**Product**
A reusable sealing mat for deep-well plates with 48 rectangular wells.

**Who needs it and why**
- Laboratories that store, shake and incubate samples in these plates.
- Open wells evaporate, spill and carry over into their neighbours. Users want one closure that they can fit by hand, wash and use again.

**Must fit**
- Wells: 6 × 8, pitch 18 × 9 mm, centred on the plate.
- Well mouths: 17.0 × 8.0 to 17.2 × 8.2 mm, corners R 0.5 to 1. Rims are flat. The plate has no latches.
- Plate footprint: 127.76 × 85.48 mm (ANSI/SLAS 1). The mat stays inside it.

**Targets**
- Closes every well against liquid and evaporation. Gas-tightness is not claimed.
- At most 1.5 mm above the rims, so that plates stack.
- At most 5 mm into the wells. Users fill to 10 mm below the rim.
- At most 30 g.
- Pressed on by thumb: at most 20 N a well, dry.
- Removed by hand without splashing: at most 15 N.
- Shows which way round it lay.

**Environment**
- Storage down to -80 °C.
- Autoclaving at 121 °C, off the plate, at least ten times.
- Water, buffers, ethanol and DMSO. Nothing may shed into a sample.

**Business**
- 50,000 a year, sold in bags of five.
- Factory cost aim: €3.00 a mat.

**Maker**
We are a labware company with a toolroom, plastics and rubber presses, and a clean packing room. Outside suppliers offer machining, sheet metal, extrusion, film converting, die cutting, printing and assembly.

# The design

**What the plate leaves me**

The well centres span 90 × 63 mm, and a 17 × 8 mm mouth on an 18 × 9 mm pitch leaves dividing walls only 1 mm wide. The plate offers nothing to clamp to. The closure has to hold itself, seal 48 mouths whose size varies by 0.2 mm, and still come off by hand.

Three loads matter: pressing one well shut, air trapped under the closure, and the pull when it is removed. Cold is a fourth, because a rubber mat shrinks more than a polypropylene plate.

**A flat gasket or a plug in each well**

A flat gasket needs constant pressure. About 1,460 mm of rim, 1 mm wide, at 0.1 MPa takes 146 N. Over a 0.8 mm gasket, the 1.5 mm height limit leaves 0.7 mm for a cover. In steel, spanning 71 mm, that cover bows by 0.084 × 0.019 × 71⁴ / (210,000 × 0.7³) = 0.56 mm, so the middle wells open. It would also need latches.

Separate caps avoid the cover, but mean 48 things to handle and lose. I choose one sheet with a plug for each well. The plugs seal against the well walls and hold by friction, and the sheet keeps the pitch and stops the travel.

**Material**

Ten autoclave cycles, -80 °C, ethanol and DMSO point to silicone. I take a platinum-cured phenyl grade of 50 Shore A, because plain silicone can crystallise at -80 °C. It has no pigment, so that a camera can find pinholes. One material in one piece leaves no film, adhesive or insert to come loose in a sample.

**Hollow plugs**

Solid plugs would bring the mat to about 33 cm³, or 38 g at 1.15 g/cm³, which is over the limit. They could also fit a tight mouth only by squeezing rubber. So each plug is a cup, open on the mat's upper face. Its wall is 1.2 mm thick at the opening and 1.5 mm near the floor, and it bends inward to take up most of the oversize.

The plug body is 16.8 × 7.8 mm, 0.1 mm clear of the smallest mouth on each side, and projects 4 mm. The tip edge has a 0.5 mm radius, so a plug finds its well when it is up to 0.6 mm off centre. A 0.1 mm radius at the root fills the play and leaves 1 mm of flat sheet between plugs to land on the dividing wall.

**Where the seal sits**

A continuous bead makes the seal. Its crest is 17.5 × 8.4 mm and lies 1.1 mm from the sheet, so it meets the rim about 1.8 mm before home. With the well filled to 10 mm below the rim, the air then shrinks from 1.07 to 0.84 ml. That is 28 kPa, or 3.8 N on the plug.

I estimate that the well presses on the bead with 4 N and on the ribs with 5 N. At a friction of 0.7 this holds about 6 N in the smallest mouth. A closed ring nearer the tip, at the ribs, would shut the well 3.3 mm before home and trap 51 kPa. That is 7 N, more than the grip there is.

Near the tip, therefore, there are four separate ribs, 17.3 × 8.3 mm over their crests. They run out before the corners, where air escapes through a gap of 0.1 mm in R 1 corners and 0.3 mm in R 0.5 corners. The 1.1 mm floor starts level with the rib crests and props them.

The bead's crest corners are R 0.6, fuller than the body's R 0.9, because the bending walls draw the corners inward with them.

**The outer wells and the cold**

Between wells, neighbouring beads straddle a dividing wall, and shrinkage pulls them tighter onto it. The walls that face the border have no such partner. Over 100 K I expect silicone to shrink about 2.3% more than the plate. That is 0.4 mm on a 17.5 mm plug, out of 0.5 mm of oversize. The bead is therefore 0.25 mm higher on border-facing walls.

**Getting it off**

Pulled straight up, 48 plugs at 6 N need about 290 N. Peeling from a short end frees one column of eight at a time. At an estimated 12 N mm a plug, the average pull is 8 × 12 / 18 = 5.3 N, with peaks near 9 N.

The sheet is 123 × 79.5 × 0.8 mm. A notch 5 mm deep in one short end leaves a peel tab at each corner, with 7.5 mm of free sheet beyond the last bead. At 15 N, the narrower tab pinched at its middle carries 15 / (9.4 × 0.8) = 2.0 MPa, against a strength of about 8 MPa. The notch's root corners are rounded to 1 mm so that no tear starts there.

Having tabs at just one end shows which way round the mat lay. Two diagonally opposite corners are cut by 8 mm, which tells the two tabs apart. Each plug tip also carries a forked groove, 0.8 mm wide and 0.3 mm deep. It is round-bottomed so that it wipes clean, and it leaves 0.8 mm of closed floor.

**Moulding 50,000 a year**

Liquid injection cycles faster, but needs metering equipment and a costlier tool, and leaves a gate mark. Compression moulding at about 4 minutes a cycle takes 50,000 × 4 / 60 = 3,300 press hours from one cavity, which is two shifts. The cost aim decides for compression.

The process shapes the part:

- The tool parts on the flat face, so flash stays at the sheet's edge, at least 2.5 mm from any bead.
- The pockets have 5° of draft.
- Bead and rib flanks slope, so the plugs strip from the cavity without slides.
- The charge is a calendered sheet over all the plugs, so that both faces of each steel divider load together. Those dividers are 1.2 mm thick, but only 0.5 to 0.6 mm at the beads.

**From press to plate**

Nothing is bought in or joined. The mat is moulded, peeled out, deflashed, post-cured flat, washed, inspected and bagged in fives. The user presses it on from the middle outward.

**Check against the brief**

- **Fit inside the footprint:** met, 123 × 79.5 mm inside 127.76 × 85.48 mm.
- **Closure of every well:** to be tested. In the largest mouth the bead is still 0.15 mm oversize at each end and 0.1 mm at each side. Filled plates must also be shaken, incubated and weighed, because silicone itself lets vapour through. Too great a loss calls for a thicker plug floor.
- **Height above the rims:** to be tested. It is 0.8 mm when landed, but on wet rims or in large mouths the grip is lower and trapped air may lift the sheet a little. Users should keep rims dry. In the largest mouths the bead keeps about half its oversize and the ribs a third, so I get only 0.7 × (4 / 2 + 5 / 3) = 2.6 N of grip. The air pushes with about 3 N, and nearly 5 N once incubated at 37 °C. The ribs must therefore be made higher, which adds to the pressing and removal forces.
- **Depth in the well:** met, 4 mm of the 5 mm allowed.
- **Mass:** met, 21 cm³ × 1.15 = 24 g, under 30 g.
- **Pressing force:** to be tested. With a 20° flank I get 4 × 1.43 + 5 × 0.7 = 9 N, and trapped air adds up to 3.8 N. Very tacky rims may need more than 20 N, which would miss, and border beads have steeper flanks. If the test shows such a miss, the beads' entry flanks must be made longer and so less steep, at the cost of a little more trapped air.
- **Removal force:** to be tested, about 9 N estimated. Whether a well splashes as its plug tilts out is also to be tested.
- **Way round:** met, by the tabs at one end only.
- **-80 °C:** to be tested. A plain silicone can crystallise and shrink a further 1%, and the outer ends of the two end columns may then lose contact in the largest mouths. Frozen contents would stay put, but ethanol is liquid down to -114 °C and could leak or evaporate. The mat is therefore moulded in a phenyl silicone, which does not crystallise at -80 °C but costs more. Release waits until mats have kept ethanol in at -80 °C. Should a mat crystallise all the same, it is stiff and may crack when bent, so plates should warm to about 4 °C before peeling.
- **Ten autoclave cycles:** to be tested.
- **Chemicals and shedding:** silicone suits the listed liquids, and there is nothing bonded to shed. Extracts are to be tested.
- **Cost:** not costed against the €3.00 aim. One material, one moulding, hollow plugs and no assembly serve it; the phenyl grade works against it. Compound, press time and finishing must be priced before the tool is ordered.

**Still open**

The model that follows does not have the longer entry flanks, the higher ribs or the thicker plug floors:
- **Bead flanks:** hold up release only if the pressing test goes over 20 N.
- **Grip ribs:** hold up release until they keep the plugs down in the largest mouths.
- **Plug floors:** hold up release only if the weighing test shows too great a loss.

design.py (build123d, millimetres) builds the pieces and their assembly, and ends with product, the parts list, where each made piece names the folder of its shop programs. Its other words: lifted: off the floor for this move; order: each copy with the way it comes from, and how far; show: about six seconds of the product at work; limbs: a latch, tab or flap that bends as part of its piece; yearly: how many are made in a year; spec: the ratings, loads, sizes and flows of such a product.

FILE: design.py
"""Silicone sealing mat for a 48-well deep-well plate, lying on its flat face with the plugs up."""
from functools import cache

from build123d import *


# Mating plate: the ANSI/SLAS 4 grid of 9, its columns merged in pairs
COLUMNS, ROWS = 6, 8
PITCH_X, PITCH_Y = 18, 9
MOUTH_L, MOUTH_W, MOUTH_R = 17, 8, 1  # well mouth, the plate maker's own size; corners of R 0.5 to 1 seal

# Carrier sheet, inside the ANSI/SLAS 1 footprint of 127.76 x 85.48
SHEET_L, SHEET_W, SHEET_T = 123, 79.5, 0.8
CHAMFER, CORNER_R = 8, 1
TAB_L, NOTCH_ROOT, NOTCH_MOUTH = 5, 47, 52.5  # the notch leaves a peel tab at each side

# Plugs
PLUG_H, TIP_R = 4, 0.5
PLAY = 0.1  # a side, between plug body and well mouth; the root radius fills it and so clears the rim
WALL, POCKET_DRAFT, POCKET_R = 1.2, 5, 0.5  # the wall thickens from the pocket's mouth toward the tip
FLOOR = 1.1  # props the grip ribs against the well

# Seal bead, all round and near the sheet: it shuts the well only in the last 1.8 of the stroke.
# It is a spring seal: the hollow wall takes up most of the oversize by bending, and presses with 0.08 N/mm (0.04 at the border).
# Neighbouring beads straddle a dividing wall, and cold shrinks the sheet between them tighter onto it.
SEAL_AT, SEAL_ENTRY = 1.1, 0.9  # from the sheet to the crest; length of the entry flank
SEAL_OVER_END, SEAL_OVER_SIDE = 0.25, 0.2  # a side, over the well mouth
SEAL_CORNER_R = 0.6  # of the crest: it stays in the well's corners as the walls beside them bend inward
BORDER_OVER = 0.25  # more on walls that face the free border, which give way and take the shrink at -80 C

# Grip ribs, near the tip: they run out before the corners, where the air leaves the well
RIB_AT, RIB_ENTRY, RIB_RUNOUT_R = 2.8, 0.6, 2
RIB_OVER = 0.15  # a side, over the well mouth
CREST_W, BACK_FLANK = 0.2, 0.6  # of bead and ribs

# Blind score in each plug tip, forked toward the four corners
SCORE_L, SCORE_W, FORK_L, FORK_ANGLE, CROTCH_R = 8.5, 0.8, 2.6, 45, 2
SCORE_DEPTH, SCORE_R = 0.3, 0.35  # shallow and round, to wipe clean; it leaves the floor closed

PLUG_L, PLUG_W, PLUG_R = MOUTH_L - 2 * PLAY, MOUTH_W - 2 * PLAY, MOUTH_R - PLAY
HEIGHT = SHEET_T + PLUG_H
TAB_END = SHEET_L / 2
TAB_ROOT = TAB_END - TAB_L


def make_outline():
    """The sheet's outline, with two opposite corners chamfered and a notch between the tabs."""
    with BuildSketch() as outline:
        Rectangle(SHEET_L, SHEET_W)
        chamfer([v for v in outline.vertices() if v.X * v.Y < 0], CHAMFER)
        Polygon((TAB_ROOT, -NOTCH_ROOT / 2), (TAB_END, -NOTCH_MOUTH / 2), (TAB_END, NOTCH_MOUTH / 2),
                (TAB_ROOT, NOTCH_ROOT / 2), align=None, mode=Mode.SUBTRACT)
        fillet(outline.vertices(), CORNER_R)
    return outline.sketch


def make_bead(at, entry, over_end, over_side, foot_r, crest_r, more_x=0, more_y=0):
    """A ridge round the plug body. more_x and more_y raise its crest on the one side that their sign names."""
    foot = (0, 0), PLUG_L, PLUG_W, foot_r
    crest = (more_x / 2, more_y / 2), MOUTH_L + 2 * over_end + abs(more_x), MOUTH_W + 2 * over_side + abs(more_y), crest_r
    half = CREST_W / 2
    with BuildPart() as bead:
        for rise, (centre, length, width, corner_r) in ((-half - BACK_FLANK, foot), (-half, crest), (half, crest), (half + entry, foot)):
            with BuildSketch(Plane.XY.offset(SHEET_T + at + rise)), Locations(centre):
                RectangleRounded(length, width, corner_r)
        loft(ruled=True)
    return bead.part


def make_score():
    """The forked groove in a plug's tip, with a round bottom."""
    with BuildPart() as score:
        with BuildSketch(Plane.XY.offset(HEIGHT - SCORE_DEPTH)) as fork:
            SlotCenterToCenter(SCORE_L, SCORE_W)
            with PolarLocations(SCORE_L / 2, 2):
                with PolarLocations(FORK_L / 2, 2, -FORK_ANGLE, 2 * FORK_ANGLE, endpoint=True):
                    SlotCenterToCenter(FORK_L, SCORE_W)
            fillet([v for v in fork.vertices() if abs(v.Y) < SCORE_W], CROTCH_R)
        extrude(amount=SCORE_W)
        fillet(score.edges().group_by(Axis.Z)[0], SCORE_R)
    return score.part


@cache
def make_plug(border_x, border_y):
    """One plug, still solid. border_x and border_y: its side that faces the border (-1, 1, or 0 for none)."""
    with BuildPart() as plug:
        # Body, with a rounded lead-in
        with BuildSketch(Plane.XY.offset(SHEET_T)):
            RectangleRounded(PLUG_L, PLUG_W, PLUG_R)
        extrude(amount=PLUG_H)
        fillet(plug.edges().group_by(Axis.Z)[-1], TIP_R)

        # Seal bead, grip ribs and score
        add(make_bead(SEAL_AT, SEAL_ENTRY, SEAL_OVER_END, SEAL_OVER_SIDE, PLUG_R, SEAL_CORNER_R,
                      border_x * BORDER_OVER, border_y * BORDER_OVER))
        add(make_bead(RIB_AT, RIB_ENTRY, RIB_OVER, RIB_OVER, RIB_RUNOUT_R, RIB_RUNOUT_R))
        add(make_score(), mode=Mode.SUBTRACT)
    return plug.part


def make_pocket():
    """The hollow of one plug, open on the flat face: it lets the wall give way in the well."""
    with BuildPart() as pocket:
        with BuildSketch():
            RectangleRounded(PLUG_L - 2 * WALL, PLUG_W - 2 * WALL, PLUG_R)
        extrude(amount=HEIGHT - FLOOR, taper=POCKET_DRAFT)
        fillet(pocket.edges().group_by(Axis.Z)[-1], POCKET_R)
    return pocket.part


def make_sealing_mat():
    wells = GridLocations(PITCH_X, PITCH_Y, COLUMNS, ROWS)
    border_x, border_y = {wells.min.X: -1, wells.max.X: 1}, {wells.min.Y: -1, wells.max.Y: 1}
    plugs = [well * make_plug(border_x.get(well.position.X, 0), border_y.get(well.position.Y, 0)) for well in wells]
    with BuildPart() as mat:
        extrude(make_outline(), amount=SHEET_T)

        # A hollow plug for each well; the land between the plugs stops on the well rims
        add(plugs)
        land = mat.faces().filter_by(Plane.XY).group_by(Axis.Z)[1][0]
        fillet(land.inner_wires().edges(), PLAY)
        with Locations(*wells):
            add(make_pocket(), mode=Mode.SUBTRACT)
    return mat.part


if __name__ == "__main__":
    assembly = Compound(children=[
        Location((0, 0, 0)) * make_sealing_mat(),  # Sealing mat-1
    ])

MAT, PLATE = "Sealing mat-1", "48-well deep-well plate"
TABS = {"square tab": (NOTCH_ROOT / 2, SHEET_W / 2), "chamfered tab": (-SHEET_W / 2, -NOTCH_ROOT / 2)}
TAB_GRIP = [TAB_ROOT + TAB_L / 2, (NOTCH_MOUTH + SHEET_W) / 4, SHEET_T / 2]
TAB_BEND, TAB_RAISE = 110, 60
PEEL, WEIGHT = COLUMNS * PITCH_X, 0.24

product = {
    "name": "48-well deep-well silicone sealing mat",
    "yearly": 50000,
    # A phenyl grade, which does not crystallise at -80 C; unpigmented and platinum-cured, 50 Shore A
    "pieces": {"Sealing mat": {"folder": "sealing_mat", "material": "silicone", "finish": "clear translucent phenyl silicone"}},
    "order": [{"put": [MAT]}],
    # A tab bends toward the plugs to pick the mat off the bench, and away from them to peel it off a plate.
    "limbs": [{"name": name, "of": MAT, "box": [[TAB_ROOT, y0 - 1, -1], [TAB_END + 1, y1 + 1, HEIGHT]],
               "at": [TAB_ROOT, (y0 + y1) / 2, SHEET_T / 2], "axis": [0, -1, 0], "range": [-TAB_BEND, TAB_BEND], "lifted": True}
              for name, (y0, y1) in TABS.items()],
    "show": [{"move": {name: angle}, "seconds": 1.5} for name in TABS for angle in (TAB_BEND, 0)],
    "spec": {
        "size": [SHEET_L, SHEET_W, HEIGHT], "grams": 24,
        "mates": [[MAT, "pitch 9"]],  # across the rows; the rectangular mouth has no standard
        "wetted": [MAT], "meets": ["water", "ethanol", "DMSO", "autoclave"], "range_c": [-80, 121],  # autoclaved off the plate
        "loads": [{"on": MAT, "newtons": 15, "way": [1, 0, 0], "at": TAB_GRIP}],  # hardest peel
        "acts": [
            {"act": "raise tab", "joint": "square tab", "from": 0, "to": TAB_RAISE, "grip": MAT, "at": TAB_GRIP, "hold": MAT,
             "by": ["square tab"], "curve": [[0, 0], [TAB_RAISE, 0.1]], "source": "worked"},
            # On its way to the plate the limp sheet leaves the bench column by column
            {"act": "lift", "mate": PLATE, "from": 0, "to": SHEET_L, "grip": MAT, "at": TAB_GRIP,
             "by": ["weight"], "curve": [[0, 0], [SHEET_L, WEIGHT]], "source": "worked"},
            # A thumb covers two plugs, dry: a small peak as the ribs pass the rims, a large one for the seal beads, then the sheet lands
            {"act": "press two plugs into their wells", "mate": PLATE, "from": 0, "to": PLUG_H, "grip": MAT,
             "at": [PITCH_X / 2, (PITCH_Y - PLUG_W + WALL) / 2, 0], "hold": PLATE,
             "by": ["ribs and beads squeezed in the well mouths", "back pressure"],
             "curve": [[0, 0], [1, 0.4], [1.5, 11], [1.8, 7], [2.5, 7.5], [3.25, 25], [3.8, 19], [PLUG_H, 30]], "source": "worked"},
            # The peel runs along the mat: the eight plugs of a column tilt out end first, a peak for each column
            {"act": "seal peel", "mate": PLATE, "from": 0, "to": PEEL, "grip": MAT, "at": TAB_GRIP, "hold": PLATE,
             "by": ["ribs and beads squeezed in the well mouths", "suction"],
             "curve": [[0, 0], *([(i + part) * PITCH_X, newtons] for i in range(COLUMNS) for part, newtons in ((0.25, 9), (0.75, 2))),
                       [PEEL, WEIGHT]], "source": "worked"},
        ],
    },
}
